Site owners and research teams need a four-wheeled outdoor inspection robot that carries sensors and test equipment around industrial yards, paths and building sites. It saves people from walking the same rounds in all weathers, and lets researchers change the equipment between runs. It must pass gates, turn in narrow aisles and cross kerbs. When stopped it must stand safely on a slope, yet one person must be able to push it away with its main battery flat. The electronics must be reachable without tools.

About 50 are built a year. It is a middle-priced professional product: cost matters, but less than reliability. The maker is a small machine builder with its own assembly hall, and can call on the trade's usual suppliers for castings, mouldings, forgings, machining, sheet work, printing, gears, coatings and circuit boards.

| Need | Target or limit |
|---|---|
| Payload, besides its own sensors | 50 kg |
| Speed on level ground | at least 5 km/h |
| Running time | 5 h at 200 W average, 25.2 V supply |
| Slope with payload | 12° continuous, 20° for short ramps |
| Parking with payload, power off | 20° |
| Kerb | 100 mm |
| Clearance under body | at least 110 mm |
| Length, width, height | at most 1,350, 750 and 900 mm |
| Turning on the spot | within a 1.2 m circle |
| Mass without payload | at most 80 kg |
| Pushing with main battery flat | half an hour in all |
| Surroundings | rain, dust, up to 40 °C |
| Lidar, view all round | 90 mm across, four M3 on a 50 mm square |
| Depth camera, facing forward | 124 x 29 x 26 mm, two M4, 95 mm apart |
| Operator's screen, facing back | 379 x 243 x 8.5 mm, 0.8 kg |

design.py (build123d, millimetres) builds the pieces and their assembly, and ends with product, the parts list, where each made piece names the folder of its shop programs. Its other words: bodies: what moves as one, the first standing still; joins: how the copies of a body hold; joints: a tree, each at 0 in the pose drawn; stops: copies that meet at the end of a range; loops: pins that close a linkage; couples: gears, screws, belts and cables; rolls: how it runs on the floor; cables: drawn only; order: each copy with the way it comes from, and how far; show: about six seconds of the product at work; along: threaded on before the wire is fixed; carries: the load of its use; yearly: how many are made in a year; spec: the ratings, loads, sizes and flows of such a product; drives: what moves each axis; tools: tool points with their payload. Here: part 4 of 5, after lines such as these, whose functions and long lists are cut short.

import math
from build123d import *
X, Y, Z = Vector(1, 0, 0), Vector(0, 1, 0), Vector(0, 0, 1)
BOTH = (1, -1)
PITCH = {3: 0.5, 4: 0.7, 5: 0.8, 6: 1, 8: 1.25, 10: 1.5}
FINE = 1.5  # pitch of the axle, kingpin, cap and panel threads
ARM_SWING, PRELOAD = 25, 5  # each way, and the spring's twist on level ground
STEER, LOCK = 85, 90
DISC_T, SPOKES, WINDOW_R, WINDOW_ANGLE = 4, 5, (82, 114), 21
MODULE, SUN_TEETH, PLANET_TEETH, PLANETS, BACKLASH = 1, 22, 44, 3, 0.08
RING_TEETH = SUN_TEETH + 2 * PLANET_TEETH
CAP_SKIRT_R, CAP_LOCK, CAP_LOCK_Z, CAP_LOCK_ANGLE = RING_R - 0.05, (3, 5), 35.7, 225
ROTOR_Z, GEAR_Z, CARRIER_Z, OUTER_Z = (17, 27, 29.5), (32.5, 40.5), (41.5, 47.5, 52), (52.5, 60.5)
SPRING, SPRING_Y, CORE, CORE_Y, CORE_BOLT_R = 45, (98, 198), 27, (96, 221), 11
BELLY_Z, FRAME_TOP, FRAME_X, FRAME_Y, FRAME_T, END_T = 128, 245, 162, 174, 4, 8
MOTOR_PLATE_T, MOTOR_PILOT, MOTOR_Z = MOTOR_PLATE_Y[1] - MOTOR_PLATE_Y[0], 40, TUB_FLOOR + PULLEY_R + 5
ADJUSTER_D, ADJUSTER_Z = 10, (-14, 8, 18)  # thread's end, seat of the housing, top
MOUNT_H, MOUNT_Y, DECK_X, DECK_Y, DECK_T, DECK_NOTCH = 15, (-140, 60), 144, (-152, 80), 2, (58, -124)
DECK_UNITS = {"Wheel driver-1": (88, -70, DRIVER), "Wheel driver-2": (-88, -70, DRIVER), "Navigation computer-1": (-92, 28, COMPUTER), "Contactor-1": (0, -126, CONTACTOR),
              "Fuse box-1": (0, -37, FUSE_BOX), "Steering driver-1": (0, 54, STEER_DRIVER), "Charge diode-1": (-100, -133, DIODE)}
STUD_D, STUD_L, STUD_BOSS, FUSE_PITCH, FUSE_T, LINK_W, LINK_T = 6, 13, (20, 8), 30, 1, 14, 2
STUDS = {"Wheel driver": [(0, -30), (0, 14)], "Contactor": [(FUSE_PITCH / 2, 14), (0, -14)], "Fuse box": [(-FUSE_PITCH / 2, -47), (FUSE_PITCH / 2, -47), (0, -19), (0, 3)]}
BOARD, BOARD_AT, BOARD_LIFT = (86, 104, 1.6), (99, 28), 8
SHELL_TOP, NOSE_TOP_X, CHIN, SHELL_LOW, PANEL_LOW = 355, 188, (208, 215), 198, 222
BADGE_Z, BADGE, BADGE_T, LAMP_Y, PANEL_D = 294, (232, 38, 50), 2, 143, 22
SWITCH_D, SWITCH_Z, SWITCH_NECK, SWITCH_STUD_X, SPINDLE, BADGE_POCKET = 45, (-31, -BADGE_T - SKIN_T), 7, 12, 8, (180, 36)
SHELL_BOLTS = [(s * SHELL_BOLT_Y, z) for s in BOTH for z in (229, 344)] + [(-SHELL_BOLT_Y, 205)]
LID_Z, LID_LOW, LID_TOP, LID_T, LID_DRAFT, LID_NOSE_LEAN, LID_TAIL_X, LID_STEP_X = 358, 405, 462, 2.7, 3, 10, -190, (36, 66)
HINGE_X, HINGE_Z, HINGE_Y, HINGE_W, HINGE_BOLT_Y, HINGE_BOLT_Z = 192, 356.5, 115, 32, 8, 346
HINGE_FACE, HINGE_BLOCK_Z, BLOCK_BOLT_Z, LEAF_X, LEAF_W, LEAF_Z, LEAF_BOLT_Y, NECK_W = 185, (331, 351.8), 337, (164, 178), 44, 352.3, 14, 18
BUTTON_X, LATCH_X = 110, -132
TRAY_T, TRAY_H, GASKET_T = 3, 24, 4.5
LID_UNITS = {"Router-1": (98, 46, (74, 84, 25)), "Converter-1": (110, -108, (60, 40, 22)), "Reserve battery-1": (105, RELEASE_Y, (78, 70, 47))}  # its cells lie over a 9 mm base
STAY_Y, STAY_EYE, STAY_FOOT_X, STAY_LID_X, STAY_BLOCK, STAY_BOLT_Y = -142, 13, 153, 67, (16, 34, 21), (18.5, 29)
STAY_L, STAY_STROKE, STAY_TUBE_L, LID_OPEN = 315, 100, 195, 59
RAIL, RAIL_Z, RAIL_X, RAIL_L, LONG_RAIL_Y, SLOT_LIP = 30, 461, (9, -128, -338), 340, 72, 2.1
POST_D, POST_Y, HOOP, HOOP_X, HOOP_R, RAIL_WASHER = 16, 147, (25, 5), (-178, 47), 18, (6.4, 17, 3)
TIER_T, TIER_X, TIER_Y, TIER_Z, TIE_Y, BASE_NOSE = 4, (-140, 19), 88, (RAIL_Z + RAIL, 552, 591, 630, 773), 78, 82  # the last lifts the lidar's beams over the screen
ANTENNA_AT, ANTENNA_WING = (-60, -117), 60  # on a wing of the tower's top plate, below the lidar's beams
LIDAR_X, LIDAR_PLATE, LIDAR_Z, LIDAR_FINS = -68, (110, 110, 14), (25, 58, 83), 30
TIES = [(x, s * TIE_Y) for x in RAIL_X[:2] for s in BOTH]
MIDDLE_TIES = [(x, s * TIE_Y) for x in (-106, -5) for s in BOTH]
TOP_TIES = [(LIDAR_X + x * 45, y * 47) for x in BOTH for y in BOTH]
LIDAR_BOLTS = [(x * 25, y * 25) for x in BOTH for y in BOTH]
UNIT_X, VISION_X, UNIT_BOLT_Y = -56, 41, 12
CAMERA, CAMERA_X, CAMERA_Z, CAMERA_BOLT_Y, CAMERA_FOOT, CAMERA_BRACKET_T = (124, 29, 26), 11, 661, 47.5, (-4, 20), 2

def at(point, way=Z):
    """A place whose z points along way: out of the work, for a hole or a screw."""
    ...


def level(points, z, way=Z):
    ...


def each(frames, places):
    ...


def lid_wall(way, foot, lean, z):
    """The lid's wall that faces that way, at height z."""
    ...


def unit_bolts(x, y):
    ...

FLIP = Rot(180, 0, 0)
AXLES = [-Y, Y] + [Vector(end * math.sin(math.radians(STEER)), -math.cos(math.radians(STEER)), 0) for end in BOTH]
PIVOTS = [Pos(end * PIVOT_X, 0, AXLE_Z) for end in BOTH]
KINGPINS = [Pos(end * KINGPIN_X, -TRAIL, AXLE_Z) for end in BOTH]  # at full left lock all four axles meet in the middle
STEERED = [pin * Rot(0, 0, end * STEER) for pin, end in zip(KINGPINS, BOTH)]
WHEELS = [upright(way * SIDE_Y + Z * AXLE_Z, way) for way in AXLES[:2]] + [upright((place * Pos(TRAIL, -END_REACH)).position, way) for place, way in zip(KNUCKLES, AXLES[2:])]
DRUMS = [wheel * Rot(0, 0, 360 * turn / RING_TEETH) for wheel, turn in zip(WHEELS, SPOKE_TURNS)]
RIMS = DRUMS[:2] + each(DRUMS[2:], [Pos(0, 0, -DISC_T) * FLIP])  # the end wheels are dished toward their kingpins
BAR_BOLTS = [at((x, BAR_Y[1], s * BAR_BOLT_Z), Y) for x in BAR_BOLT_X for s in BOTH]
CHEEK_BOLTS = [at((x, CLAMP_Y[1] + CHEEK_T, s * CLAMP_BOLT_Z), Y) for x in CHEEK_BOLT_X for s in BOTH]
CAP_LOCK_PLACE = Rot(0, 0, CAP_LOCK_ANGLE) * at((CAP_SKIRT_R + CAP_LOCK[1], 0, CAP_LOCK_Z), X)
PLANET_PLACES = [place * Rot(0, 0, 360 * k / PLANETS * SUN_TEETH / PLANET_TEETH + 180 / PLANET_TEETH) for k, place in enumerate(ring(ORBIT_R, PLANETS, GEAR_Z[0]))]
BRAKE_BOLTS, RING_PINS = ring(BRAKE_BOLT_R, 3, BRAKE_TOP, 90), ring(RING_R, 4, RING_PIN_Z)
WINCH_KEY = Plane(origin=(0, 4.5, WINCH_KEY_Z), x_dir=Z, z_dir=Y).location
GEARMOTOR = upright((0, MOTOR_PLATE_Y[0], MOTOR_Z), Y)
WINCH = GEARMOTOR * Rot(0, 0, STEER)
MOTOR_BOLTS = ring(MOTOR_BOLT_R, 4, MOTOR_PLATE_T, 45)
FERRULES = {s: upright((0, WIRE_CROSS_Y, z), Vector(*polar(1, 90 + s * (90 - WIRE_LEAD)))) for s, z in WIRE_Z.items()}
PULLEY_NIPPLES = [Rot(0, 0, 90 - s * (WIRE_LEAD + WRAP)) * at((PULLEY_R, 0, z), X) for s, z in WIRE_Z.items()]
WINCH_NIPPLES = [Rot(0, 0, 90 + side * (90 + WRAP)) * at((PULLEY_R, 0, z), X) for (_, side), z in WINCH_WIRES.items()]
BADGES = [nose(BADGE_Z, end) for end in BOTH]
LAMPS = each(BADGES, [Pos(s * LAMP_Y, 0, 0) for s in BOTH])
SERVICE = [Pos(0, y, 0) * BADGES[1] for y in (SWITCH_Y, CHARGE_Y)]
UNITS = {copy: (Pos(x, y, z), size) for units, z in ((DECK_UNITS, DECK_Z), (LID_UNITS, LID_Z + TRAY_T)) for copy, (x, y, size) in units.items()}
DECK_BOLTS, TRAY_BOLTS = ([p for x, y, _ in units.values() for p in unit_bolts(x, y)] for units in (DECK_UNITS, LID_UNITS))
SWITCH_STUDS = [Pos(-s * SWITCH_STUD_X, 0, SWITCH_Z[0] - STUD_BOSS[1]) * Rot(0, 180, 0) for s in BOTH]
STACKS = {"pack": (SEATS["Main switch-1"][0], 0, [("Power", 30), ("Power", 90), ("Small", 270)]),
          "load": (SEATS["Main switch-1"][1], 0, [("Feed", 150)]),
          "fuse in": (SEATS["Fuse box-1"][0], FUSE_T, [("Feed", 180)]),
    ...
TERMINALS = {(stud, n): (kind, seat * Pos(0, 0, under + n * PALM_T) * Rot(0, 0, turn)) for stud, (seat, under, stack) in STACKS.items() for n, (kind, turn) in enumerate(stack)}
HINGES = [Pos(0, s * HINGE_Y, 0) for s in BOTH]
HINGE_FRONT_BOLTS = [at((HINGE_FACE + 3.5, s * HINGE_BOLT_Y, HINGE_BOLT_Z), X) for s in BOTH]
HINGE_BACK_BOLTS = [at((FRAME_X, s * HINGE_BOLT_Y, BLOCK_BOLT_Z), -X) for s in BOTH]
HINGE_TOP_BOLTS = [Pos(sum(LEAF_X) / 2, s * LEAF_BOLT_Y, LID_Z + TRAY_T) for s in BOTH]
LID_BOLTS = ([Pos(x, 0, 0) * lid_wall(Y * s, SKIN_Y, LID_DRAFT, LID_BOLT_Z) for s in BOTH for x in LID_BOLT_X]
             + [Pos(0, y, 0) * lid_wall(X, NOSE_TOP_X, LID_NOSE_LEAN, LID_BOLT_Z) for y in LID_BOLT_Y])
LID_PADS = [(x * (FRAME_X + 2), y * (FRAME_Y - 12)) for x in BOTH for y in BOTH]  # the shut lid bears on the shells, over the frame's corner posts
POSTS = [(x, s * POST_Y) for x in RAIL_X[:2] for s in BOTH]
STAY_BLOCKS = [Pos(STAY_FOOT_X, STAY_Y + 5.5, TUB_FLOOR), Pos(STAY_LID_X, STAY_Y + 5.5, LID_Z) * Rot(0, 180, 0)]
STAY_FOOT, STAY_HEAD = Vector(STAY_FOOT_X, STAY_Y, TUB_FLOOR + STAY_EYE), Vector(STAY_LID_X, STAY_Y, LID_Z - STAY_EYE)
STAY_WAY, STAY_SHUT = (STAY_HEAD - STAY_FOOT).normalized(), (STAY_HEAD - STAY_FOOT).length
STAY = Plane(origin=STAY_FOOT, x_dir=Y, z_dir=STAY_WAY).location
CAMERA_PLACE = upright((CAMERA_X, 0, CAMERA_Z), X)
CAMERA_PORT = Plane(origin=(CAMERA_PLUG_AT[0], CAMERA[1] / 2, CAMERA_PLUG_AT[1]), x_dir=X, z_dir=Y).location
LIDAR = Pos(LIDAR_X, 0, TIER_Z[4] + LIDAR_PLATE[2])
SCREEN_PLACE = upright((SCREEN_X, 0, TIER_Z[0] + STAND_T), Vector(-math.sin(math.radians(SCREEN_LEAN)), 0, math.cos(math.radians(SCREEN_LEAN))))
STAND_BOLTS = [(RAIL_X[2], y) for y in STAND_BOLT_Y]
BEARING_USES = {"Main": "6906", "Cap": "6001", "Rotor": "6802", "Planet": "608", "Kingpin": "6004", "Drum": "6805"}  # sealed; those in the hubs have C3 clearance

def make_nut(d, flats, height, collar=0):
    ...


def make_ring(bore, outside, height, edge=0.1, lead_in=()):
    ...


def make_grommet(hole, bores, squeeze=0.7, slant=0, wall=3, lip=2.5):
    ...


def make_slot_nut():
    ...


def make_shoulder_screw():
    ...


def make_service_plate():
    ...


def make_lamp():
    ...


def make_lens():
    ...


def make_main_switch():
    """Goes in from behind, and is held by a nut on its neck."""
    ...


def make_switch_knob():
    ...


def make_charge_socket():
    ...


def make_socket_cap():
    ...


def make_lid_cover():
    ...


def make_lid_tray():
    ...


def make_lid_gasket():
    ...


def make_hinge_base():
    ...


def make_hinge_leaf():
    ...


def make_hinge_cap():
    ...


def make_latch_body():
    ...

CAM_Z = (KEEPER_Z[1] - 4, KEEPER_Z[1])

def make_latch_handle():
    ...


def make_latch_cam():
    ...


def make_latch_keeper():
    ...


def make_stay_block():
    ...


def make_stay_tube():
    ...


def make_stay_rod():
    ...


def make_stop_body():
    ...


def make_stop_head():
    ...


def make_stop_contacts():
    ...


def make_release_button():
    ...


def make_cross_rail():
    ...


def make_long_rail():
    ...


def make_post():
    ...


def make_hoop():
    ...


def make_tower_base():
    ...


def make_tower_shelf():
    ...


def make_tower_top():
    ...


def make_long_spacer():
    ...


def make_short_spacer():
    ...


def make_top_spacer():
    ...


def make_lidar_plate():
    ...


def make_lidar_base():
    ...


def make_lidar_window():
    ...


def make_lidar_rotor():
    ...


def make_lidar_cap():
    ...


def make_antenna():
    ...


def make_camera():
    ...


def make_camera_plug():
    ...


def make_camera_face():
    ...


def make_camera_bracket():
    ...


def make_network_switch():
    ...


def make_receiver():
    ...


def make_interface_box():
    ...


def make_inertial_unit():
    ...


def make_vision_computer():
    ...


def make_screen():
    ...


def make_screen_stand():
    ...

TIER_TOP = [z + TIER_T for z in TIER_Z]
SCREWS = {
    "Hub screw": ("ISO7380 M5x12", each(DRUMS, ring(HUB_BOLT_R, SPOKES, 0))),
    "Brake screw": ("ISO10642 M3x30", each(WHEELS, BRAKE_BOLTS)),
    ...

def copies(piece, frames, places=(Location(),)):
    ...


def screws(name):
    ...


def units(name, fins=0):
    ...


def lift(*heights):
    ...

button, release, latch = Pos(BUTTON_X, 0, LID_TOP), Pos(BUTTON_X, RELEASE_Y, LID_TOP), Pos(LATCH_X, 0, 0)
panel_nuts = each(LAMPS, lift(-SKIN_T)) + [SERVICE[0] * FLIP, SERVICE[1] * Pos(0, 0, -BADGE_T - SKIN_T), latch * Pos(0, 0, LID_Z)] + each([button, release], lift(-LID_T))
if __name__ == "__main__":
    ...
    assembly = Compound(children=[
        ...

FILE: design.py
        BADGES[1] * make_service_plate(),  # Service plate-1
        SERVICE[0] * make_main_switch(),  # Main switch-1
        SERVICE[0] * Pos(0, 0, SWITCH_NECK) * make_switch_knob(),  # Switch knob-1
        SERVICE[1] * make_charge_socket(),  # Charge socket-1
        SERVICE[1] * make_socket_cap(),  # Socket cap-1
        *copies(make_lamp(), LAMPS),  # Lamp
        *copies(make_lens(), LAMPS),  # Lens
        *copies(make_nut(PANEL_D, 26, 5), panel_nuts, [FLIP * Rot(0, 0, 30)]),  # Panel nut
        *copies(make_hinge_base(), HINGES),  # Hinge base
        *copies(make_hinge_leaf(), HINGES),  # Hinge leaf
        *copies(make_hinge_cap(), HINGES, [lid_wall(X, NOSE_TOP_X, LID_NOSE_LEAN, LID_Z + 4)]),  # Hinge cap
        Location() * make_lid_tray(),  # Lid tray-1
        Location() * make_lid_cover(),  # Lid cover-1
        Pos(0, 0, LID_Z - GASKET_T) * make_lid_gasket(),  # Lid gasket-1
        *copies(make_ring(0, 8, LID_Z - SHELL_TOP), level(LID_PADS, SHELL_TOP)),  # Lid pad
        latch * make_latch_body(),  # Latch body-1
        latch * make_latch_handle(),  # Latch handle-1
        latch * make_latch_cam(),  # Latch cam-1
        Location() * make_latch_keeper(),  # Latch keeper-1
        *copies(make_stay_block(), STAY_BLOCKS),  # Stay block
        *copies(make_shoulder_screw(), STAY_BLOCKS, [at((0, 0, STAY_EYE), -Y)]),  # Shoulder screw
        STAY * Pos(0, 0, STAY_SHUT) * FLIP * make_stay_tube(),  # Stay tube-1
        STAY * FLIP * make_stay_rod(),  # Stay rod-1
        button * make_stop_body(),  # Stop button body-1
        button * make_stop_head(),  # Stop button head-1
        button * make_stop_contacts(),  # Stop button contacts-1
        release * make_release_button(),  # Release button-1
        *units("Reserve battery"),  # Reserve battery
        *units("Router"),  # Router
        *copies(make_post(), level(POSTS, LID_Z + TRAY_T)),  # Post
        *copies(make_grommet(20, [(0, 0, POST_D - 1)], 0.25), level(POSTS, LID_LOW)),  # Post grommet
        *copies(make_ring(*RAIL_WASHER), level(POSTS, TIER_Z[0])),  # Rail washer
        *copies(make_hoop(), [Pos(0, s * POST_Y, 0) for s in BOTH]),  # Hoop
        *copies(make_cross_rail(), [Pos(x, 0, RAIL_Z + RAIL / 2) for x in RAIL_X]),  # Cross rail
        *copies(make_long_rail(), [Pos(sum(RAIL_X[1:]) / 2, s * LONG_RAIL_Y, RAIL_Z + RAIL / 2) for s in BOTH]),  # Long rail
        *copies(make_slot_nut(), [Pos(x, y, TIER_Z[0] - SLOT_LIP) for x, y in TIES + STAND_BOLTS]),  # Slot nut
        Pos(0, 0, TIER_Z[0]) * make_tower_base(),  # Tower base-1
        *copies(make_tower_shelf(), lift(*TIER_Z[1:3])),  # Tower shelf
        Pos(0, 0, TIER_Z[3]) * make_tower_top(),  # Tower top-1
        Pos(0, 0, TIER_Z[4]) * make_lidar_plate(),  # Lidar plate-1
        *copies(make_long_spacer(), level(TIES, TIER_TOP[0])),  # Long spacer
        *copies(make_short_spacer(), level(TIES, TIER_TOP[1]) + level(MIDDLE_TIES, TIER_TOP[2])),  # Short spacer
        *copies(make_top_spacer(), level(TOP_TIES, TIER_TOP[3])),  # Top spacer
        Pos(UNIT_X, 0, TIER_TOP[0]) * make_network_switch(),  # Network hub-1
        Pos(UNIT_X, 0, TIER_TOP[1]) * make_receiver(),  # Receiver-1
        Pos(UNIT_X, 0, TIER_TOP[2]) * make_interface_box(),  # Interface box-1
        Pos(UNIT_X, 0, TIER_TOP[3]) * make_inertial_unit(),  # Inertial unit-1
        Pos(VISION_X, 0, TIER_TOP[0]) * make_vision_computer(),  # Vision computer-1
        LIDAR * make_lidar_base(),  # Lidar base-1
        LIDAR * make_lidar_window(),  # Lidar window-1
        LIDAR * make_lidar_rotor(),  # Lidar rotor-1
        LIDAR * make_lidar_cap(),  # Lidar cap-1
        Pos(*ANTENNA_AT, TIER_TOP[3]) * make_antenna(),  # Antenna-1
        Location() * make_camera_bracket(),  # Camera bracket-1
        CAMERA_PLACE * make_camera(),  # Camera-1
        CAMERA_PLACE * make_camera_face(),  # Camera face-1
        CAMERA_PLACE * CAMERA_PORT * make_camera_plug(),  # Camera plug-1
        Location() * make_screen_stand(),  # Screen stand-1
        SCREEN_PLACE * make_screen(),  # Screen-1
        *screws("Hub screw"),  # Hub screw
        *screws("Brake screw"),  # Brake screw
        *screws("Hall screw"),  # Hall screw
        *screws("Guard screw"),  # Guard screw
        *screws("Bracket screw"),  # Bracket screw
        *screws("Clamp screw"),  # Clamp screw
        *screws("Core bolt"),  # Core bolt
        *screws("Cheek screw"),  # Cheek screw
        *screws("Bar screw"),  # Bar screw
        *screws("Loop screw"),  # Loop screw
        *screws("Lug screw"),  # Lug screw
        *screws("Motor screw"),  # Motor screw
        *screws("Reader screw"),  # Reader screw
        *screws("Shroud screw"),  # Shroud screw
        *screws("Foot screw"),  # Foot screw
        *screws("Bridge screw"),  # Bridge screw
        *screws("Drum shroud screw"),  # Drum shroud screw
        *screws("Strap screw"),  # Strap screw
        *screws("Belly screw"),  # Belly screw
        *screws("Deck screw"),  # Deck screw
        *screws("Unit screw"),  # Unit screw
        *screws("Board screw"),  # Board screw
        *screws("Panel screw"),  # Panel screw
        *screws("Shell screw"),  # Shell screw
        *screws("Skirt screw"),  # Skirt screw
        *screws("Badge screw"),  # Badge screw
        *screws("Cowl screw"),  # Cowl screw
        *screws("Hinge screw"),  # Hinge screw
        *screws("Block screw"),  # Block screw
        *screws("Keeper screw"),  # Keeper screw
        *screws("Leaf screw"),  # Leaf screw
        *screws("Cover screw"),  # Cover screw
        *screws("Router screw"),  # Router screw
        *screws("Tray screw"),  # Tray screw
        *screws("Cam screw"),  # Cam screw
        *screws("Stay screw"),  # Stay screw
        *screws("Post screw"),  # Post screw
        *screws("Rail screw"),  # Rail screw
        *screws("Joint screw"),  # Joint screw
        *screws("Tie screw"),  # Tie screw
        *screws("Middle screw"),  # Middle screw
        *screws("Top screw"),  # Top screw
        *screws("Plate screw"),  # Plate screw
        *screws("Shelf screw"),  # Shelf screw
        *screws("Lidar screw"),  # Lidar screw
        *screws("Camera screw"),  # Camera screw
        *screws("Stand screw"),  # Stand screw
    ])


# ---- Product
AL, SHEET_AL, GEAR_STEEL, WHITE = "aluminium 6061-T6", "aluminium 5052-H32", "alloy steel 42CrMo4", "#eeeeea paint"
MADE = {
    (SHEET_AL, WHITE): ["Tub", "End plate", "Bulkhead", "Mudguard", "Side web", "Front web", "Rear web", "Right panel", "Left panel", "Badge plate", "Service plate"],
    (SHEET_AL, "aluminium"): ["Battery strap", "Deck", "Lid tray", "Hoop", "Cable bridge", "Grease shield", "Loop bracket"],
    (SHEET_AL, "black paint"): ["Tower base", "Tower shelf", "Tower top", "Camera bracket"],
    (SHEET_AL, "#9aa0a4 paint"): ["Screen stand"],
    (AL, "aluminium"): ["Rim", "Wheel disc", "Drum", "Drum cap", "Stator hub", "Axle bracket", "Knuckle", "Motor plate", "Bearing plate", "Stay block", "Post", "Lidar plate",
                        "Upper lug", "Lower lug", "Kingpin pulley"],
    ("aluminium 7075-T6", "aluminium"): ["Pivot cheek"],
    (AL, WHITE): ["Pivot clamp", "Front leg", "Rear leg", "Cross bar"],
    (AL, "black paint"): ["Long spacer", "Short spacer", "Top spacer"],
    ("aluminium 6063-T6", "aluminium"): ["Cross rail", "Long rail"],
    (GEAR_STEEL, "zinc steel"): ["Axle", "Kingpin"],
    (GEAR_STEEL, "blackened steel"): ["Sun gear", "Planet gear", "Ring gear", "Planet pin"],
    ("steel C45", "blackened steel"): ["Rotor disc", "Planet carrier"],
    ("steel C45", "zinc steel"): ["Steering drum"],
    ("mild steel S235", "zinc steel"): ["Latch keeper"],
    ("PA12", WHITE): ["Nose shell", "Tail shell", "Front cowl", "Rear cowl", "Hinge cap", "Pulley shroud"],
    ("ASA", "#eeeeea plastic"): ["Lid cover"],
    ("foam", "black rubber"): ["Lid gasket"],
    ("FR4", "green plastic"): ["Hall board", "Control board"],
    ("PA12", "white plastic"): ["Drum shroud"],
    ("acetal (POM)", "black plastic"): ["Pivot bush"],
    ("copper", "tin"): ["Bus link"],
}


def bought(name, material, finish, grams, threads=(), **more):
    return {"bought": name, "material": material, "finish": finish, "grams": grams, "threads": list(threads), **more}


def threads(d, places, depth, male=False, pitch=None):
    return [{"male": male, "d": d, "pitch": pitch or PITCH[d], "from": place.position, "to": (place * Pos(0, 0, -depth)).position} for place in places]


def panel_thread(depth, z=0):
    return threads(PANEL_D, lift(z), depth, True, FINE)


def stud_threads(seats):
    return threads(STUD_D, each(seats, lift(STUD_L)), STUD_L, True)


def cased(name, finish, grams, material="aluminium", studs_of=None):
    seats = level(STUDS[studs_of], UNITS[f"{studs_of}-1"][1][2] + STUD_BOSS[1]) if studs_of else []
    return bought(name, material, finish, grams, threads(4, level(unit_bolts(0, 0), 0, -Z), 8) + stud_threads(seats))


HUB_MOTOR = "frameless outer-rotor brushless motor 119 x 20, 24 V 250 W, 4 N m, 9 N m peak, N35SH magnets"
BRAKE = "spring-applied twin-disc brake for servo motors 8 N m, 24 V 11 W, 67 x 23.5"
PIVOT_UNIT = "rubber torsion spring unit 27 x 100, steel core, 45 N m at 15 degrees, 140 N m at 30"
REAR_UNIT = "rubber torsion spring unit 27 x 100, steel core, hard cords, 90 N m at 15 degrees, 280 N m at 30"  # the payload stands behind the side wheels
STEER_MOTOR = "brushless motor with planetary gearbox, 62 mm, 24 V 100 W, 200 to 1, 15 rpm, 40 N m, and spring-applied brake 0.3 N m, 24 V, at most 11 W"
ENCODER = "sealed absolute angle sensor with its ring magnet, 12 bit, PWM, 5 V"
LAMP, HINGE, LATCH = "LED marker lamp 24 V 1 W, M22", "stainless block hinge with a hidden leaf, 32 wide, M5", "quarter-turn latch with T-handle and detent, M22"
GAS_SPRING = "lid gas strut 8/18, 315 between its eyes, travel 100, 150 N, oil damped at the end of its run"
STOP_BUTTON = "emergency stop button 22 mm, 34 mm head, twist release, 2 NC"
LIDAR_UNIT, DEPTH_CAMERA = "spinning lidar with motor, 64 channels, the lowest 22.5 degrees down, 9 to 34 V 18 W", "stereo depth camera 124 x 29 x 26, USB 5 V 3 W"
BOUGHT = {
    "Tyre": bought("airless tyre 350 x 50 for a 250 rim", "rubber", "black rubber", 1450),
    "Cap plug": bought("sealing plug for a 17 mm hexagon socket", "LDPE", "black plastic", 2),
    "O-ring": {"bought": "ORING 125x2", "material": "rubber NBR"},
    "Lip seal": bought("rotary shaft seal 30 x 40 x 5, type AS", "rubber NBR", "black rubber", 7),
    "Cap set screw": bought("set screw M3 x 5 with a brass tip, precoated all round with thread sealant", "stainless steel 304", "steel", 0.2, threads(CAP_LOCK[0], lift(0), CAP_LOCK[1], True)),
    "Hall spacer": bought("nylon spacer sleeve 3.2 x 6 x 2", "PA6", "white plastic", 0.05),
    "Phase plug": bought("keyed three-pole motor plug and socket, 30 A", "PA6", "yellow plastic", 3),
    "Thrust washer": bought("hardened thrust washer 15 x 19 x 0.5", "spring steel", "steel", 0.4),
    "Circlip": bought("shaft circlip DIN 471 20 x 1.2, groove 19 x 1.3", "spring steel", "blackened steel", 1.3, flexible=True),
    "Stator key": bought("parallel key DIN6885 A 6 x 6 x 16", "steel C45", "steel", 4),
    "Drum key": bought("parallel key DIN6885 A 5 x 5 x 36", "steel C45", "steel", 7),
    "Stator": bought(HUB_MOTOR, "electrical steel M270-35A", "dark grey paint", 470),
    "Winding": bought(HUB_MOTOR, "copper", "copper", 260),
    "Magnet ring": bought(HUB_MOTOR, "steel", "zinc steel", 410),
    "Brake": bought(BRAKE, "steel", "zinc steel", 435),
    "Brake disc": bought(BRAKE, "steel", "dark grey paint", 14),
    "Pivot housing": bought(PIVOT_UNIT, "steel", "black paint", 450),
    "Pivot core": bought(PIVOT_UNIT, "steel C45", "#16384c paint", 485),
    "Rear pivot housing": bought(REAR_UNIT, "steel", "black paint", 455),
    "Rear pivot core": bought(REAR_UNIT, "steel C45", "#16384c paint", 485),
    "Wire nipple": bought("ball end 8 mm, swaged on a made-up Bowden cable: 3 mm 7 x 19 wire, 5 kN, in a 7 mm housing lined with PTFE", "stainless steel 304", "steel", 2),
    "Gearmotor": bought(STEER_MOTOR, "steel", "dark grey paint", 2400, threads(5, each(lift(-MOTOR_PLATE_T), MOTOR_BOLTS), 12)),
    "Gearmotor shaft": bought(STEER_MOTOR, "steel", "steel", 100),
    "Encoder ring": bought(ENCODER, "NdFeB", "steel", 3),
    "Encoder reader": bought(ENCODER, "PA6-GF30", "black plastic", 24),
    "Rail washer": bought("heavy washer DIN 7349 6.4 x 17 x 3", "stainless steel 304", "steel", 4.6),
    "Ring pin": bought("slotted spring pin ISO 8752 2.5 x 8", "spring steel", "blackened steel", 0.2),
    "Stator pin": bought("slotted spring pin ISO 8752 2 x 8", "spring steel", "blackened steel", 0.12),
    "Ferrule": bought("nosed ferrule for a 7 mm Bowden housing", "stainless steel 304", "steel", 6.5),
    "Battery pad": bought("self-adhesive foam pad 120 x 40 x 25", "foam", "black rubber", 16),
    "Strap pad": bought("self-adhesive foam strip 200 x 30 x 6", "foam", "black rubber", 5),
    "Adjuster": bought("Bowden adjuster M10 with lock nut", "stainless steel 304", "steel", 23, threads(ADJUSTER_D, lift(0), -ADJUSTER_Z[0], True)),
    "Battery": bought("lithium-ion battery pack 25.2 V 25 Ah, 60 A, with protection board (BMS), fuse and thermistor", "ABS", "#24466e plastic", 3700),
    "Deck mount": bought("rubber buffer mount 15 x 15 M4, stud and tapped hole", "zinc steel", "black rubber", 8, threads(4, lift(0), 10, True) + threads(4, lift(MOUNT_H), 5)),
    "Standoff": bought("hexagon standoff M3 x 8, male and female", "brass", "brass", 2, threads(3, lift(-BOARD_LIFT), 6, True) + threads(3, lift(0), 6)),
    "Wheel driver": cased("dual brushless motor driver 24 V, 2 x 30 A, M6 supply studs, Hall and thermistor inputs, gate drive fed from a separate 24 V enable input, CAN", "aluminium", 350,
                          studs_of="Wheel driver"),
    "Steering driver": cased("brushless motor driver 24 V 10 A, Hall inputs, two angle sensor inputs, CAN, brake pair passed through", "aluminium", 80),
    "Navigation computer": cased("fanless computer 24 V 15 W, CAN and Ethernet", "black paint", 450),
    "Contactor": cased("contactor 24 V 120 A, two M6 studs, coil 2 W", "black plastic", 220, "PA6-GF30", "Contactor"),
    "Fuse box": cased("fuse box 32 V with earth bar, four M6 studs, holder for a 100 A bolted fuse, blade fuses 10, 5, 5 and 3 A", "black plastic", 210, "PA6-GF30", "Fuse box"),
    "Main fuse": bought("bolted MIDI fuse 32 V 100 A, ISO 8820-5, for M6 studs 30 apart", "copper", "tin", 5),

    **{f"{kind} terminal": bought(f"crimp ring terminal {area} mm2 for an M6 stud, tinned, with shrink sleeve", "copper", "tin", grams)
       for kind, area, grams in (("Feed", 16, 7), ("Power", 10, 5), ("Small", 2.5, 3))},
    "Stud nut": bought("serrated flange nut M6, class 8, zinc plated, DIN 6923", "steel, class 8", "zinc steel", 3.8, threads(STUD_D, lift(6), 6)),
    "Reserve battery": cased("lithium-ion battery pack 25.2 V 2.5 Ah, 5 A, with protection board (BMS), fuse and thermistor", "#24466e plastic", 340, "ABS"),
    "Release button": bought("flush momentary push button 24 V 5 A, 1 NO, IP67, M22", "stainless steel 304", "steel", 25, panel_thread(13)),
    "Converter": cased("DC-DC converter 24 V to 19 V 120 W", "aluminium", 110),
    "Charge diode": cased("ideal diode module 30 V 20 A with a 15 A fuse and a through pilot line", "aluminium", 60),
    "Router": cased("mobile and Wi-Fi router 9 to 30 V 5 W", "aluminium", 140),
    **{f"{name} grommet": bought(f"sealing grommet for a 20 mm hole, {count} cables", "rubber", "black rubber", 3, flexible=True) for name, count in (("Tray", 5), ("Cover", 2))},
    "Web grommet": bought("slit grommet for a 22 mm hole in 5 mm plate, 8 mm cable at 45 degrees", "rubber", "black rubber", 4, flexible=True),
    "Arm grommet": bought("slit sealing grommet for a 32 mm hole, 4 cables", "rubber", "black rubber", 7, flexible=True),
    "Axle plug": bought("rubber plug for a 10 mm hole", "rubber", "black rubber", 1),
    "Bore plug": bought("rubber plug with a head, for a 9 mm hole", "rubber", "black rubber", 1),
    "Axle grommet": bought("grommet for a 10 mm hole and an 8 mm cable", "rubber", "black rubber", 0.4),
    "Wheel plug": bought("keyed in-line hub motor plug and socket, 14 mm, IP67, 3 x 25 A and 8 small poles, with removable crimp contacts", "PA6", "black plastic", 14),
    "Camera plug": bought("angled USB-C plug of the camera's lead", "PA6", "black plastic", 4),
    "Socket cap": bought("rubber sealing cap for the charge socket", "rubber", "black rubber", 3),
    "Seam strip": bought("self-adhesive butyl sealing tape 16 x 2", "rubber", "black rubber", 4),
    "Lid pad": bought("self-adhesive nylon spacer 8 x 3", "PA6", "black plastic", 0.2),
    "Drain plug": bought("duckbill drain plug 6.5 mm", "rubber", "black rubber", 0.3),
    "Post grommet": bought("rubber grommet for a 20 mm hole, 20 x 15, 3 mm panel", "rubber", "black rubber", 2, flexible=True),
    "Lead bush": bought("slit rubber cable bush 8 x 14.5 x 16", "rubber", "black rubber", 2),
    "Main switch": bought("battery main switch 32 V 100 A, M22 neck, two M6 studs", "PA6-GF30", "black plastic", 105, panel_thread(SWITCH_NECK - SWITCH_Z[1], SWITCH_NECK) + stud_threads(SWITCH_STUDS)),
    "Switch knob": bought("push-on knob for an 8 mm square spindle", "PA6", "red plastic", 5),
    "Charge socket": bought("charge socket, female, 15 A, plus, minus and pilot, M22", "PA6", "black plastic", 25, panel_thread(14)),
    "Lamp": bought(LAMP, "PC", "chrome", 10, panel_thread(14)),
    "Lens": bought(LAMP, "PC", "clear", 1),
    "Panel nut": bought("panel nut M22 x 1.5", "PA6", "black plastic", 2, threads(PANEL_D, lift(5), 5, pitch=FINE)),
    "Hinge base": bought(HINGE, "stainless steel 304", "steel", 88, threads(3, each(HINGE_FRONT_BOLTS, lift(-3.5)), 8.5) + threads(5, each(HINGE_BACK_BOLTS, lift(-END_T)), 11)),
    "Hinge leaf": bought(HINGE, "stainless steel 304", "steel", 38, threads(5, each(HINGE_TOP_BOLTS, lift(-TRAY_T)), LID_Z - LEAF_Z)),
    "Latch body": bought(LATCH, "zinc", "black paint", 70, panel_thread(8.5, LID_Z + TRAY_T)),
    "Latch handle": bought(LATCH, "zinc", "#e8b020 paint", 70, threads(4, [at((0, 0, CAM_Z[0]), -Z)], 10)),
    "Latch cam": bought(LATCH, "steel", "zinc steel", 15),
    "Shoulder screw": bought("shoulder screw 8 x 11, M6", "stainless steel 304", "steel", 11, threads(6, lift(0), 9, True)),
    "Stay tube": bought(GAS_SPRING, "steel", "black paint", 135),
    "Stay rod": bought(GAS_SPRING, "steel", "chrome", 100),
    "Stop button body": bought(STOP_BUTTON, "PA6", "black plastic", 14, panel_thread(13)),
    "Stop button head": bought(STOP_BUTTON, "PA6", "#e0301a plastic", 12),
    "Stop button contacts": bought(STOP_BUTTON, "PA6", "grey plastic", 28),
    "Slot nut": bought("T-slot nut M5 for an 8 mm slot", "mild steel", "zinc steel", 3.6, threads(5, lift(1.6), 5.8)),
    "Network hub": cased("Ethernet and power hub, 5 ports, 19 V 5 W", "black paint", 380),
    "Receiver": cased("satellite positioning receiver 19 V 4 W", "aluminium", 420),
    "Interface box": cased("lidar interface box 19 V", "black paint", 160),
    "Inertial unit": cased("inertial sensor, USB 5 V 1 W", "black paint", 120),
    "Vision computer": cased("vision computer with fan, 19 V 30 W", "#2a2c2e paint", 600),
    "Lidar base": bought(LIDAR_UNIT, "aluminium", "aluminium", 170, threads(3, level(LIDAR_BOLTS, 0, -Z), 8)),
    "Lidar window": bought(LIDAR_UNIT, "PC", "black plastic", 20),
    "Lidar rotor": bought(LIDAR_UNIT, "aluminium", "black paint", 170),
    "Lidar cap": bought(LIDAR_UNIT, "aluminium", "aluminium", 90),
    "Antenna": bought("satellite antenna dome 52 mm, adhesive base", "ASA", "black plastic", 50),
    "Camera": bought(DEPTH_CAMERA, "aluminium", "aluminium", 105, threads(4, [at((s * CAMERA_BOLT_Y, 0, 0), -Z) for s in BOTH], 8)),
    "Camera face": bought(DEPTH_CAMERA, "glass", "black plastic", 10),
    "Screen": bought("portable screen 15.6 inch, USB 5 V 7 W", "ABS", "#26282a plastic", 800),
    **{name: {"bought": size} for name, size in {
        "Axle nut": "ISO4035 M16x1.5", "Kingpin nut": "ISO4035 M16x1.5", "Core nut": "ISO7040 M8", "Clinch nut": "CLINCH M4", "Standoff nut": "ISO10511 M3",
        "Cross pin": "ISO2338 6x36", "Bar dowel": "ISO2338 6x20", "Lug dowel": "ISO2338 6x70", "Bracket dowel": "ISO2338 6x14", "Lock pin": "ISO2338 8x20",
        "Cheek dowel": "ISO2338 6x12"}.items()},
    **{f"{name} bearing {part}": {"bought": f"BEARING {size}"} for name, size in BEARING_USES.items() for part in ("inner", "outer")},
    **{f"Main bearing {part}": bought("deep groove ball bearing 6906-2RS C3, 30 x 47 x 9", "bearing steel 100Cr6", "steel", grams) for part, grams in (("inner", 16), ("outer", 33))},
    **{name: {"bought": size, "material": "stainless steel 304"} for name, (size, _) in SCREWS.items()},
    "Bar screw": {"bought": SCREWS["Bar screw"][0], "finish": "zinc steel"},  # class 10.9
    "Joint screw": {"bought": SCREWS["Joint screw"][0], "finish": "blackened steel"},
}


def one(k, *names):
    """Copy k (from 0) of each piece."""
    return [f"{name}-{k + 1}" for name in names]


def some(name, count, k=0):
    """Set k (from 0) of a piece that comes in sets of count."""
    return [f"{name}-{count * k + n + 1}" for n in range(count)]


def rings(name, k):
    return one(k, f"{name} bearing inner", f"{name} bearing outer")


def put(names, way=None, travel=120):
    return {"put": names} if way is None else {"put": names, "from": way, "travel": travel}


def group(name, steps, way=None, travel=120):
    return [{"group": name, "steps": steps}, put(["@" + name], way, travel)]


def hinge(name, on, point, axis, **more):
    return {"name": name, "type": "hinge", "on": on, "moves": name, "at": point, "axis": axis, **more}


def facing(place):
    return Plane(place).z_dir


SIDES, ENDS = ("right", "left", "front", "rear"), ("front", "rear")
CARRIERS = ("chassis", "chassis", "front steering", "rear steering")
LEGS, WEBS, AXLE_SEALS = ("Front leg-1", "Rear leg-1"), ("Front web-1", "Rear web-1"), some("Axle plug", 2) + some("Axle grommet", 2)
SPRING_UNITS = one(0, "Pivot housing", "Pivot core"), one(0, "Rear pivot housing", "Rear pivot core")
bodies, joints, joins, couples, drives, stops = {"chassis": []}, [], [], [], [], []

# Steering drive, arms and kingpins. Four separate Bowden cables: one blocked wheel puts the 60 N m peak, 1580 N, in a wire that breaks at 5 kN.
# The driver steers by the sensors under the kingpins, and stops when the two differ.
# Each arm bears in its rubber unit and in the bush beside its leg. At the rear arm's stop (1250 N at the tyre) the bush carries 3.9 kN, 24 MPa, and the core tilts 1 degree;
#   the steel core then bears 290 MPa in bending and torsion together.
bodies["steering"] = one(0, "Gearmotor shaft", "Drum key", "Steering drum", "Drum bearing inner") + some("Wire nipple", 4, 1)
joins += [["Drum bearing inner-1", "Steering drum-1", "press"], ["Drum bearing outer-1", "Bearing plate-1", "press"]]
joints.append(hinge("steering", "chassis", GEARMOTOR.position, Y, range=[-LOCK - STEER, LOCK - STEER]))
drives.append({"joint": "steering", "by": ["Gearmotor-1", "Gearmotor shaft-1"], "rated": 40, "peak": 60, "speed": 90, "brake": True})
for k, (name, end) in enumerate(zip(ENDS, BOTH)):
    arm, steered = f"{name} arm", f"{name} steering"
    bodies[arm] = [LEGS[k], SPRING_UNITS[k][1]] + one(k, "Pivot bush", "Cross bar", "Upper lug", "Lower lug", "Loop bracket", "Lead bush", "Pulley shroud", "Lock pin", "Encoder reader")
    bodies[arm] += [c for piece in ("Core bolt", "Core nut", "Bar dowel", "Lug screw", "Lug dowel", "Kingpin bearing outer", "Ferrule", "Shroud screw", "Reader screw", "Loop screw")
                    for c in some(piece, 2, k)] + some("Bar screw", len(BAR_BOLTS), k)
    bodies[steered] = [WEBS[k]] + one(k, "Kingpin", "Knuckle", "Cross pin", "Kingpin pulley", "Kingpin nut", "Encoder ring", "Bore plug", "Wheel plug")
    bodies[steered] += one(k, "Web grommet") + some("Kingpin bearing inner", 2, k) + some("Wire nipple", 2, k)
    joints.append(hinge(arm, "chassis", PIVOTS[k].position + Y * (sum(SPRING_Y) / 2), Y * -end, range=[-ARM_SWING, ARM_SWING], holds_by="load"))
    joints.append(hinge(steered, arm, KINGPINS[k].position, Z * end, range=[-LOCK - STEER, LOCK - STEER]))
    stops += [{"joint": arm, "at": angle, "between": [LEGS[k], f"Pivot clamp-{k + 1}"]} for angle in (-ARM_SWING, ARM_SWING)]
    stops += [{"joint": steered, "at": s * LOCK - STEER, "between": one(k, "Kingpin pulley", "Lock pin")} for s in BOTH]
    couples.append({"follows": steered, "drive": "steering", "ratio": 1, "cable": True})
    joins += [one(k, a, b) + ["press"] for a, b in (("Cross pin", "Knuckle"), ("Lock pin", "Upper lug"), ("Lead bush", "Loop bracket"), ("Wheel plug", "Axle grommet"))]
    joins += [[SPRING_UNITS[k][1], seat, "press"] for seat in (LEGS[k], f"Pivot bush-{k + 1}")]
    joins += [[f"Bore plug-{k + 1}", f"Axle-{k + 3}", "press"], [f"Lead bush-{k + 3}", "Tub-1", "press"]]
    joins += [[dowel, f"Pivot clamp-{k + 1}", "press"] for dowel in some("Cheek dowel", 2, k)]
    joins += [[dowel, f"Axle bracket-{k + 1}", "press"] for dowel in some("Bracket dowel", 2, k)]
    joins += [[ferrule, f"Upper lug-{k + 1}", "press"] for ferrule in some("Ferrule", 2, k)] + [[f"Web grommet-{k + 1}", WEBS[k], "press"]]
    joins += [one(k, "Battery pad", "End plate") + ["glue"], one(k, "Strap pad", "Battery strap") + ["glue"]]
    joins += [[dowel, f"Cross bar-{k + 1}", "press"] for dowel in some("Lug dowel", 2, k) + some("Bar dowel", 2, k)]
    joins += [[inner, f"Kingpin-{k + 1}", "press"] for inner in some("Kingpin bearing inner", 2, k)]
    joins += [[outer, seat, "press"] for outer, seat in zip(some("Kingpin bearing outer", 2, k), one(k, "Upper lug", "Lower lug"))]
    joins += [one(k, "Encoder ring", "Kingpin") + ["glue"], [f"Hinge cap-{k + 1}", "Lid cover-1", "glue"], [SPRING_UNITS[k][0], f"Pivot clamp-{k + 1}", "clamp"]]
    joins += [[nut, f"Battery strap-{k + 1}", "press"] for nut in some("Clinch nut", 2, k)]
    joins += [[plug, f"End plate-{k + 1}", "press"] for plug in some("Drain plug", 2, k)]
    # TIG fillet welds
    joins += [[wall, "Tub-1", "weld"] for wall in one(k, "End plate", "Bulkhead")]
    joins += [one(k, "Side web", "Mudguard") + ["weld"], [WEBS[k], f"Mudguard-{k + 3}", "weld"]]

# Hub motors: the rotor's sun drives the drum's ring through three planets on a fixed carrier, 5 to 1.
# The gears run in 15 g of NLGI 2 lithium grease, between shield and cap. With the cap off, ring, carrier, shield and rotor come out, and then the axle with its wired stator.
# The cap's thread gets anti-seize paste and no thread locker. It is tightened to 40 N m, where its socket bears 140, and locked by the set screw on its skirt.
# That screw passes the drum's wall inboard of the O-ring, so its thread is sealed; a new one goes in whenever the cap has been off.
for k, (side, carrier) in enumerate(zip(SIDES, CARRIERS)):
    wheel, motor = f"{side} wheel", f"{side} rotor"
    bodies[carrier] += one(k, "Axle", "Axle nut", "Main bearing inner", "Cap bearing inner", "Phase plug", "Stator key", "Stator hub", "Circlip", "Stator", "Winding", "Hall board", "Brake",
                           "Planet carrier", "Mudguard", "Stator pin", "Thrust washer") + some("Rotor bearing inner", 2, k) + some("Guard screw", 2, k) + [AXLE_SEALS[k]]
    bodies[carrier] += some("Brake screw", 3, k) + some("Hall screw", 2, k) + some("Hall spacer", 2, k) + some("Planet pin", PLANETS, k) + some("Planet bearing inner", PLANETS, k)
    bodies[wheel] = one(k, "Tyre", "Rim", "Wheel disc", "Drum", "Drum cap", "Cap plug", "O-ring", "Lip seal", "Main bearing outer", "Cap bearing outer", "Ring gear", "Grease shield")
    bodies[wheel] += one(k, "Cap set screw") + some("Hub screw", SPOKES, k) + some("Ring pin", len(RING_PINS), k)
    bodies[motor] = one(k, "Magnet ring", "Rotor disc", "Sun gear") + some("Brake disc", 2, k) + some("Rotor bearing outer", 2, k)
    joints += [hinge(wheel, carrier, WHEELS[k].position, AXLES[k]), hinge(motor, carrier, WHEELS[k].position + AXLES[k] * ROTOR_Z[0], AXLES[k])]
    drives.append({"joint": wheel, "by": one(k, "Stator", "Magnet ring"), "rated": 19, "peak": 43, "speed": 546, "brake": True})
    for n, place in enumerate(PLANET_PLACES):
        gear, pin, inner, outer = one(PLANETS * k + n, "Planet gear", "Planet pin", "Planet bearing inner", "Planet bearing outer")
        bodies[f"{side} planet {n + 1}"] = [gear, outer]
        joints.append(hinge(f"{side} planet {n + 1}", carrier, (WHEELS[k] * place).position, AXLES[k]))
        couples.append({"follows": f"{side} planet {n + 1}", "drive": wheel, "ratio": RING_TEETH / PLANET_TEETH, "between": [gear, f"Ring gear-{k + 1}"]})
        joins += [[outer, gear, "press"], [inner, pin, "press"], [pin, f"Planet carrier-{k + 1}", "press"]]
    couples.append({"follows": motor, "drive": f"{side} planet 1", "ratio": -PLANET_TEETH / SUN_TEETH, "between": [f"Sun gear-{k + 1}", f"Planet gear-{PLANETS * k + 1}"]})
    joins += [one(k, a, b) + ["press"] for a, b in (
        ("Cap plug", "Drum cap"), ("Lip seal", "Drum"), ("Main bearing outer", "Drum"), ("Cap bearing outer", "Drum cap"), ("Planet carrier", "Axle"),
        ("Stator", "Stator hub"), ("Stator pin", "Stator hub"), ("Magnet ring", "Rotor disc"), ("Sun gear", "Rotor disc"))]
    joins += [[pin, f"Drum-{k + 1}", "press"] for pin in some("Ring pin", len(RING_PINS), k)] + [one(k, "Tyre", "Rim") + ["glue"], one(k, "Phase plug", "Stator hub") + ["glue"]]
    joins += [[outer, f"Rotor disc-{k + 1}", "press"] for outer in some("Rotor bearing outer", 2, k)]
    joins += [[AXLE_SEALS[k], f"Axle-{k + 1}", "press"], one(k, "Wheel disc", "Rim") + ["weld"]]  # TIG, all round

# Lid, with the payload on it
bodies["lid"] = one(0, "Lid tray", "Lid cover", "Lid gasket", "Latch body", "Stop button body", "Stop button head", "Stop button contacts", "Router", "Tower base", "Tower top",
                    "Lidar plate", "Network hub", "Receiver", "Interface box", "Inertial unit", "Vision computer", "Lidar base", "Lidar window", "Lidar cap", "Antenna",
                    "Camera bracket", "Camera", "Camera face", "Camera plug", "Screen stand", "Screen", "Converter", "Reserve battery", "Release button")
bodies["lid"] += one(1, "Stay block", "Shoulder screw") + some("Stay screw", 2, 1) + one(0, "Tray grommet", "Cover grommet") + some("Panel nut", 3, 2)
bodies["lid"] += [c for name, count in {"Lid pad": 4, "Hinge leaf": 2, "Hinge cap": 2, "Post": 4, "Post grommet": 4, "Hoop": 2, "Cross rail": 3, "Long rail": 2, "Slot nut": 7,
                                        "Rail washer": 4, "Tower shelf": 2, "Long spacer": 4, "Short spacer": 8, "Top spacer": 4}.items() for c in some(name, count)]
bodies["lid"] += [c for name in ("Leaf", "Cover", "Router", "Tray", "Post", "Rail", "Joint", "Tie", "Middle", "Top", "Plate", "Shelf", "Lidar", "Camera", "Stand")
                  for c in some(f"{name} screw", len(SCREWS[f"{name} screw"][1]))]
bodies |= {"latch": one(0, "Latch handle", "Latch cam", "Cam screw"), "lidar": ["Lidar rotor-1"], "stay": ["Stay rod-1"], "stay tube": ["Stay tube-1"]}
# The gas strut stands rod down. It lifts the shut lid with 23 N m against its 26, so the unlatched lid stays down; from 25 degrees it carries the lid up into its oil damping.
# The open lid is pushed shut with 28 N at the latch's handle. A load on the rails is taken off before the lid is opened.
joints += [hinge("lid", "chassis", (HINGE_X, 0, HINGE_Z), Y, range=[0, LID_OPEN], after={"latch": 90}, holds_by=["Stay tube-1", "Stay rod-1"]),
           hinge("latch", "lid", (LATCH_X, 0, LID_LOW), Z, holds_by=["Latch body-1", "Latch handle-1"]),
           hinge("lidar", "lid", LIDAR.position + Z * LIDAR_Z[0], Z),
           hinge("stay", "chassis", STAY_FOOT, Y),
           {"name": "stay tube", "type": "slide", "on": "stay", "moves": "stay tube", "at": STAY_FOOT, "axis": STAY_WAY, "range": [STAY_L - STAY_STROKE - STAY_SHUT, STAY_L - STAY_SHUT]}]
drives.append({"joint": "lidar", "by": ["Lidar base-1", "Lidar rotor-1"], "rated": 0.01, "peak": 0.03, "speed": 3600, "brake": False})
joins += [[grommet, wall, "press"] for grommet, wall in zip(some("Arm grommet", 2) + one(0, "Tray grommet", "Cover grommet"), one(0, "Left panel", "Left panel", "Lid tray", "Lid cover"))]
joins += [[grommet, "Lid cover-1", "press"] for grommet in some("Post grommet", 4)]
joins += [[f"Seam strip-{k + 1}", wall, "glue"] for k in range(4) for wall in (("Right panel-1", "Left panel-1")[k // 2], ("Nose shell-1", "Tail shell-1")[k % 2])]
joins += [[spacer, "Lid tray-1", "glue"] for spacer in some("Lid pad", 4)] + [one(k, "Lens", "Lamp") + ["glue"] for k in range(4)]
stops.append({"joint": "lid", "at": 0, "between": ["Lid pad-3", "Tail shell-1"]})
joins += [["Lid gasket-1", "Lid tray-1", "glue"], ["Antenna-1", "Tower top-1", "glue"], ["Socket cap-1", "Charge socket-1", "press"], ["Camera plug-1", "Camera-1", "press"]]
joins.append(["Switch knob-1", "Main switch-1", "press"])
joins.append(["Screen-1", "Screen stand-1", "glue"])  # by mounting tape


# Order of assembly
def hub_steps(k):
    """Each bearing is pressed by the ring that is tight, and slides on to the axle.

    The cable's cores are drawn through the bare axle, crimped, and plugged to winding, brake and Hall board in the open; the board then roofs them in.
    An end hub's outer cores lie on the collar's flat while the axle passes bearing and seal, and get their plug's housing last.
    """
    out, side = AXLES[k], SIDES[k]
    stator = [put(one(k, "Stator hub")), put(one(k, "Stator pin"), -out), put(one(k, "Stator", "Winding"), out), put(one(k, "Brake") + some("Brake disc", 2, k), out),
              put(some("Brake screw", 3, k), out)]
    wired = [put(one(k, "Axle")), put(one(k, "Stator key"), Z), *group(f"{side} stator", stator, out), put(one(k, "Circlip"), out), put(one(k, "Phase plug"), -out),
             put(some("Hall spacer", 2, k), -out), put(one(k, "Hall board"), -out), put(some("Hall screw", 2, k), -out)]
    rotor = [put(one(k, "Rotor disc")), put(rings("Rotor", 2 * k + 1), -out), put(rings("Rotor", 2 * k), -out), put(one(k, "Sun gear"), out), put(one(k, "Magnet ring"), -out)]
    planets = [put(one(k, "Planet carrier")), put(some("Planet pin", PLANETS, k), -out),
               *[step for n in range(PLANETS * k, PLANETS * (k + 1)) for step in group(f"planet {n + 1}", [put(one(n, "Planet gear")), put(rings("Planet", n), out)], -out)]]
    cap = [put(one(k, "Drum cap")), put(one(k, "O-ring"), -out), put(rings("Cap", k), -out)]
    return [put(one(k, "Drum")), put(some("Ring pin", len(RING_PINS), k), out), put(rings("Main", k), out), *group(f"{side} wired axle", wired, out, 150), put(one(k, "Lip seal"), -out),
            *group(f"{side} rotor", rotor, out), put(one(k, "Grease shield"), out), put(one(k, "Thrust washer"), out), *group(f"{side} planets", planets, out),
            put(one(k, "Ring gear"), out), *group(f"{side} cap", cap, out), put(one(k, "Cap set screw"), facing(DRUMS[k] * CAP_LOCK_PLACE)), put(one(k, "Cap plug"), out),
            put([AXLE_SEALS[k]], Z)]


def rim_steps(k):
    dish = facing(RIMS[k])
    return [*group(f"{SIDES[k]} rim", [put(one(k, "Rim")), put(one(k, "Wheel disc"), -dish), put(one(k, "Tyre"), dish)], AXLES[k], 150), put(some("Hub screw", SPOKES, k), AXLES[k])]


def guard_steps(k, web):
    guard = [put([web]), put(one(k, "Mudguard"), Z)]
    return [*group(f"{SIDES[k]} guard", guard, Z, 250), {"put": some("Guard screw", 2, k), "path": [Z * 20, AXLES[k] * -10, Z * 200]}]


def side_steps(k):
    """The hub hangs on its dowels while a long driver reaches its screws along the empty bay."""
    out = AXLES[k]
    unit = [*hub_steps(k), *group(f"{SIDES[k]} bracket", [put(one(k, "Axle bracket")), put(some("Bracket dowel", 2, k), -out)], -out), put(one(k, "Axle nut"), -out)]
    return [*group(f"{SIDES[k]} hub", unit, out),
            *[{"put": [screw], "path": [out * -30, X * -place.position.X, Z * 150]} for screw, place in zip(some("Bracket screw", 4, k), SCREWS["Bracket screw"][1][4 * k:])],
            {"put": one(k + 2, "Lead bush"), "path": [out * -30, Z * 150]}]


def end_steps(k):
    """With the arm on the frame, its two cables' balls go through the post and into the pulley, under the shroud."""
    ahead, out = X * BOTH[k], AXLES[k + 2]
    pin = [put(one(k, "Kingpin")), put(one(k, "Knuckle"), Z), put(one(k, "Cross pin"), out),
           put(rings("Kingpin", 2 * k), Z), put(rings("Kingpin", 2 * k + 1), -Z), put(one(k, "Encoder ring"), -Z)]
    pivot = [put(one(k, "Pivot clamp")), put(some("Cheek dowel", 2, k), Y), put(SPRING_UNITS[k], -ahead), put(one(k, "Pivot bush"), Y), put(one(k, "Pivot cheek"), Y),
             put(some("Cheek screw", len(CHEEK_BOLTS), k), Y)]
    arm = [put(one(k, "Cross bar")), put(some("Lug dowel", 2, k), Z), put(some("Bar dowel", 2, k), Y), put(one(k, "Lower lug"), -Z), *group(f"{ENDS[k]} kingpin", pin, Z),
           *group(f"{ENDS[k]} lug", [put(one(k, "Upper lug")), put(one(k, "Lock pin"), Z)], Z), put(some("Lug screw", 2, k), -Z),
           put(one(k, "Kingpin pulley"), Z), put(one(k, "Kingpin nut"), Z), put(one(k, "Encoder reader"), -Z), put(some("Reader screw", 2, k), -Z),
           put([LEGS[k]], Y), put(some("Bar screw", len(BAR_BOLTS), k), Y), *group(f"{ENDS[k]} pivot", pivot, -Y, 260),
           put(some("Core bolt", 2, k), Y, 170), put(some("Core nut", 2, k), -Y, 150)]
    return [*group(f"{ENDS[k]} arm", arm, ahead), {"put": some("Clamp screw", 4, k), "path": [ahead * 70, Z * 150]},
            *[put([ferrule], facing(seat)) for ferrule, seat in zip(some("Ferrule", 2, k), FERRULES.values())],
            *[put([ball], facing(STEERED[k] * seat)) for ball, seat in zip(some("Wire nipple", 2, k), PULLEY_NIPPLES)],
            put(one(k, "Pulley shroud"), Z), put(some("Shroud screw", 2, k), Z), put(one(k, "Loop bracket"), Y, 160), put(some("Loop screw", 2, k), Y, 160),
            put(one(k, "Lead bush"), Z)]


def end_wheel_steps(k):
    out = AXLES[k + 2]
    wheel = [*hub_steps(k + 2), put(one(k, "Wheel plug"), Z), put(one(k, "Bore plug"), -out), *rim_steps(k + 2)]
    return [*group(f"{ENDS[k]} wheel", wheel, out), {"put": one(k + 2, "Axle nut"), "path": [out * -30, Z * -150]},
            *guard_steps(k + 2, WEBS[k]), put(one(k, "Web grommet"), -out, 60)]


def shell_steps(k, shell, plate, fittings):
    out = facing(BADGES[k])
    steps = [put([shell]), put([plate], out), put(some("Badge screw", 4, k), out), *[put(one(2 * k + n, "Lamp", "Lens"), out) for n in range(2)],
             put(some("Panel nut", 2, k), -out), *fittings]
    return [*group(f"{ENDS[k]} shell", steps, X * BOTH[k], 60), {"put": some("Shell screw", len(SHELL_BOLTS), k), "path": [X * BOTH[k] * 60, Z * 300]}, put(some("Skirt screw", 2, k), -Y)]


def stud_steps(names):
    """The terminals of those studs, crimped on their cables, and the nuts."""
    steps = []
    for name in names:
        way = facing(STACKS[name][0])
        for n, (kind, _) in enumerate(STACKS[name][2]):
            steps.append(put(one([key for key, (own, _) in TERMINALS.items() if own == kind].index((name, n)), f"{kind} terminal"), way, 30))
        steps.append(put(one(list(STACKS).index(name), "Stud nut"), way, 30))
    return steps


def shelf_steps(k, plate, unit):
    return [put([plate]), put([unit], Z), put(some("Shelf screw", 2, k), -Z)]


# The Bowden cables come with balls, adjuster and ferrule on them: the near ball passes the bridge's M10 hole into the drum, and the shrouds shut it in
steering_steps = [put(["Motor plate-1"]), put(["Gearmotor-1", "Gearmotor shaft-1"], -Y), put(some("Motor screw", 4), Y), put(["Drum key-1"], facing(WINCH * WINCH_KEY)),
                  put(["Steering drum-1"], Y), *group("drum bearing", [put(["Bearing plate-1"]), put(rings("Drum", 0), -Y)], Y),
                  put(["Cable bridge-1"], Z), put(some("Bridge screw", 4), Z),
                  *[{"put": [ball], "path": [facing(seat) * 10, X * math.copysign(100, seat.position.X)]} for ball, seat in zip(some("Wire nipple", 4, 1), each([WINCH], WINCH_NIPPLES))],
                  put(["Drum shroud-1"], -X), put(["Drum shroud-2"], X), put(some("Drum shroud screw", 4), Z), put(some("Adjuster", 4), Z)]
deck_steps = [put(["Deck-1"]), put(list(DECK_UNITS), Z), put(some("Unit screw", len(DECK_BOLTS)), -Z), put(some("Standoff", 4), Z), put(some("Standoff nut", 4), -Z),
              put(["Control board-1"], Z), put(some("Board screw", 4), Z), put(["Main fuse-1"], Z), put(["Bus link-1"], Z), *stud_steps(list(STACKS)[2:])]
panel_steps = [put(["Left panel-1"]), put(some("Seam strip", 2, 1), -Y), put(some("Arm grommet", 2), Y), put(["Front cowl-1", "Rear cowl-1"], Y), put(some("Cowl screw", 4), -Y)]
head_steps = [*shelf_steps(3, "Tower top-1", "Inertial unit-1"), put(["Antenna-1"], Z),
              *group("camera", [put(["Camera bracket-1"]), put(["Camera-1", "Camera face-1"], X), put(some("Camera screw", 2), -X), put(["Camera plug-1"], Z)], Z),
              put(some("Camera screw", 2, 1), Z), put(some("Top spacer", 4), Z), put(some("Top screw", 4), -Z),
              *group("lidar", [put(["Lidar plate-1"]), put(one(0, "Lidar base", "Lidar window", "Lidar rotor", "Lidar cap"), Z), put(some("Lidar screw", 4), -Z)], Z),
              put(some("Plate screw", 4), Z)]
rack_steps = [put(["Cross rail-2"]), put(some("Long rail", 2), -X), put(["Cross rail-3"], -X), put(some("Joint screw", 2), X), put(some("Joint screw", 2, 1), -X)]
lid_steps = [put(["Lid tray-1"]), put(["Lid gasket-1", *some("Lid pad", 4)], -Z),
             put(["Tray grommet-1"], Z), put(list(LID_UNITS), Z), put(some("Router screw", 2) + some("Tray screw", 4), -Z),
             *[put(one(k, "Hinge base", "Hinge leaf"), -Z) for k in range(2)], put(some("Leaf screw", 4), Z), put(["Stay block-2"], -Z), put(some("Stay screw", 2, 1), Z),
             *group("cover", [put(["Lid cover-1"]), put(some("Hinge cap", 2), X), put(["Cover grommet-1", *some("Post grommet", 4)], Z),
                              put(["Stop button body-1", "Stop button head-1"], Z), put(["Release button-1"], Z), put(["Panel nut-8", "Panel nut-9"], -Z),
                              put(["Stop button contacts-1"], -Z)], Z),
             put(some("Cover screw", 5), facing(LID_BOLTS[0])), put(some("Cover screw", 5, 1), facing(LID_BOLTS[5])), put(some("Cover screw", 5, 2), facing(LID_BOLTS[10])),
             put(["Latch body-1", "Latch handle-1"], Z), put(["Panel nut-7"], -Z), put(["Latch cam-1"], -Z), put(["Cam screw-1"], -Z),
             put(some("Post", 4), Z), put(some("Post screw", 4), -Z)]
stay_steps = [put(["Stay block-1"]), put(["Stay tube-1", "Stay rod-1"], -Y), put(["Shoulder screw-1"], -Y)]
service_steps = [put(["Main switch-1"], -facing(BADGES[1])), put(["Panel nut-5", "Charge socket-1"], facing(BADGES[1])), put(["Panel nut-6"], -facing(BADGES[1])),
                 put(["Switch knob-1", "Socket cap-1"], facing(BADGES[1])), *stud_steps(list(STACKS)[:2])]
payload_steps = [put(some("Hoop", 2), Z), put(["Cross rail-1"], Z), *group("rack", rack_steps, Z),
                 *[put([f"Slot nut-{n}"], Y * way, 200) for n, way in ((1, 1), (2, -1), (3, 1), (4, -1), (6, 1), (5, -1), (7, 1))],
                 put(some("Rail washer", 4), Z), put(some("Rail screw", 4), Z),
                 *group("tower base", [*shelf_steps(0, "Tower base-1", "Network hub-1"), put(["Vision computer-1"], Z), put(some("Shelf screw", 2, 4), -Z)], Z),
                 put(some("Long spacer", 4), Z), *group("lower shelf", shelf_steps(1, "Tower shelf-1", "Receiver-1"), Z), put(some("Short spacer", 4), Z),
                 *group("upper shelf", shelf_steps(2, "Tower shelf-2", "Interface box-1"), Z), put(some("Tie screw", 4), Z, 150), put(some("Short spacer", 4, 1), Z),
                 *group("sensor head", head_steps, Z), put(some("Middle screw", 4), Z, 250),
                 put(["Screen stand-1"], Z, 350), put(some("Stand screw", 3), Z, 350), put(["Screen-1"], facing(SCREEN_PLACE), 300)]
order = [put(["Tub-1"]), put(some("Bulkhead", 2), Z), put(["End plate-1"], X), put(["End plate-2"], -X),
         put(some("Drain plug", 2), X), put(some("Drain plug", 2, 1), -X), put(some("Belly screw", 2), -Z), *side_steps(0), *side_steps(1),
         *group("steering drive", steering_steps, Z, 250), put(some("Foot screw", 4), -Z), put(some("Battery pad", 2), Z, 250), put(some("Battery", 2), Z, 250),
         *[step for k in range(2) for step in group(f"{ENDS[k]} strap", [put(one(k, "Battery strap")), put(some("Clinch nut", 2, k), Z), put(one(k, "Strap pad"), -Z)], Z, 250)],
         put(some("Strap screw", 4), -Z), put(some("Deck mount", 4), Z), *group("deck", deck_steps, Z), put(some("Deck screw", 4), Z),
         *group("gas strut", stay_steps, Z, 250), put(some("Stay screw", 2), -Z),
         *group("left panel", panel_steps, Z, 200), put(some("Panel screw", 4, 1), Y, 200), *shell_steps(0, "Nose shell-1", "Badge plate-1", []), *end_steps(0), *end_steps(1),
         *group("lid", lid_steps, Z), {"put": some("Block screw", 2), "path": [X * -40, Y * -120]}, {"put": some("Block screw", 2, 1), "path": [X * -40, Y * -350]},
         put(some("Hinge screw", 4), X), put(["Shoulder screw-2"], -Y), {"put": ["Latch keeper-1"], "path": [Y * -250]}, put(some("Keeper screw", 2), -X),
         {"group": "right panel", "steps": [put(["Right panel-1"]), put(some("Seam strip", 2), Y)]}, {"put": ["@right panel"], "path": [Y * -4, X * -400]},
         put(some("Panel screw", 4), -Y, 200), *shell_steps(1, "Tail shell-1", "Service plate-1", service_steps),
         *[step for k in range(2) for step in (*rim_steps(k), *guard_steps(k, f"Side web-{k + 1}"), *end_wheel_steps(k))], *payload_steps]
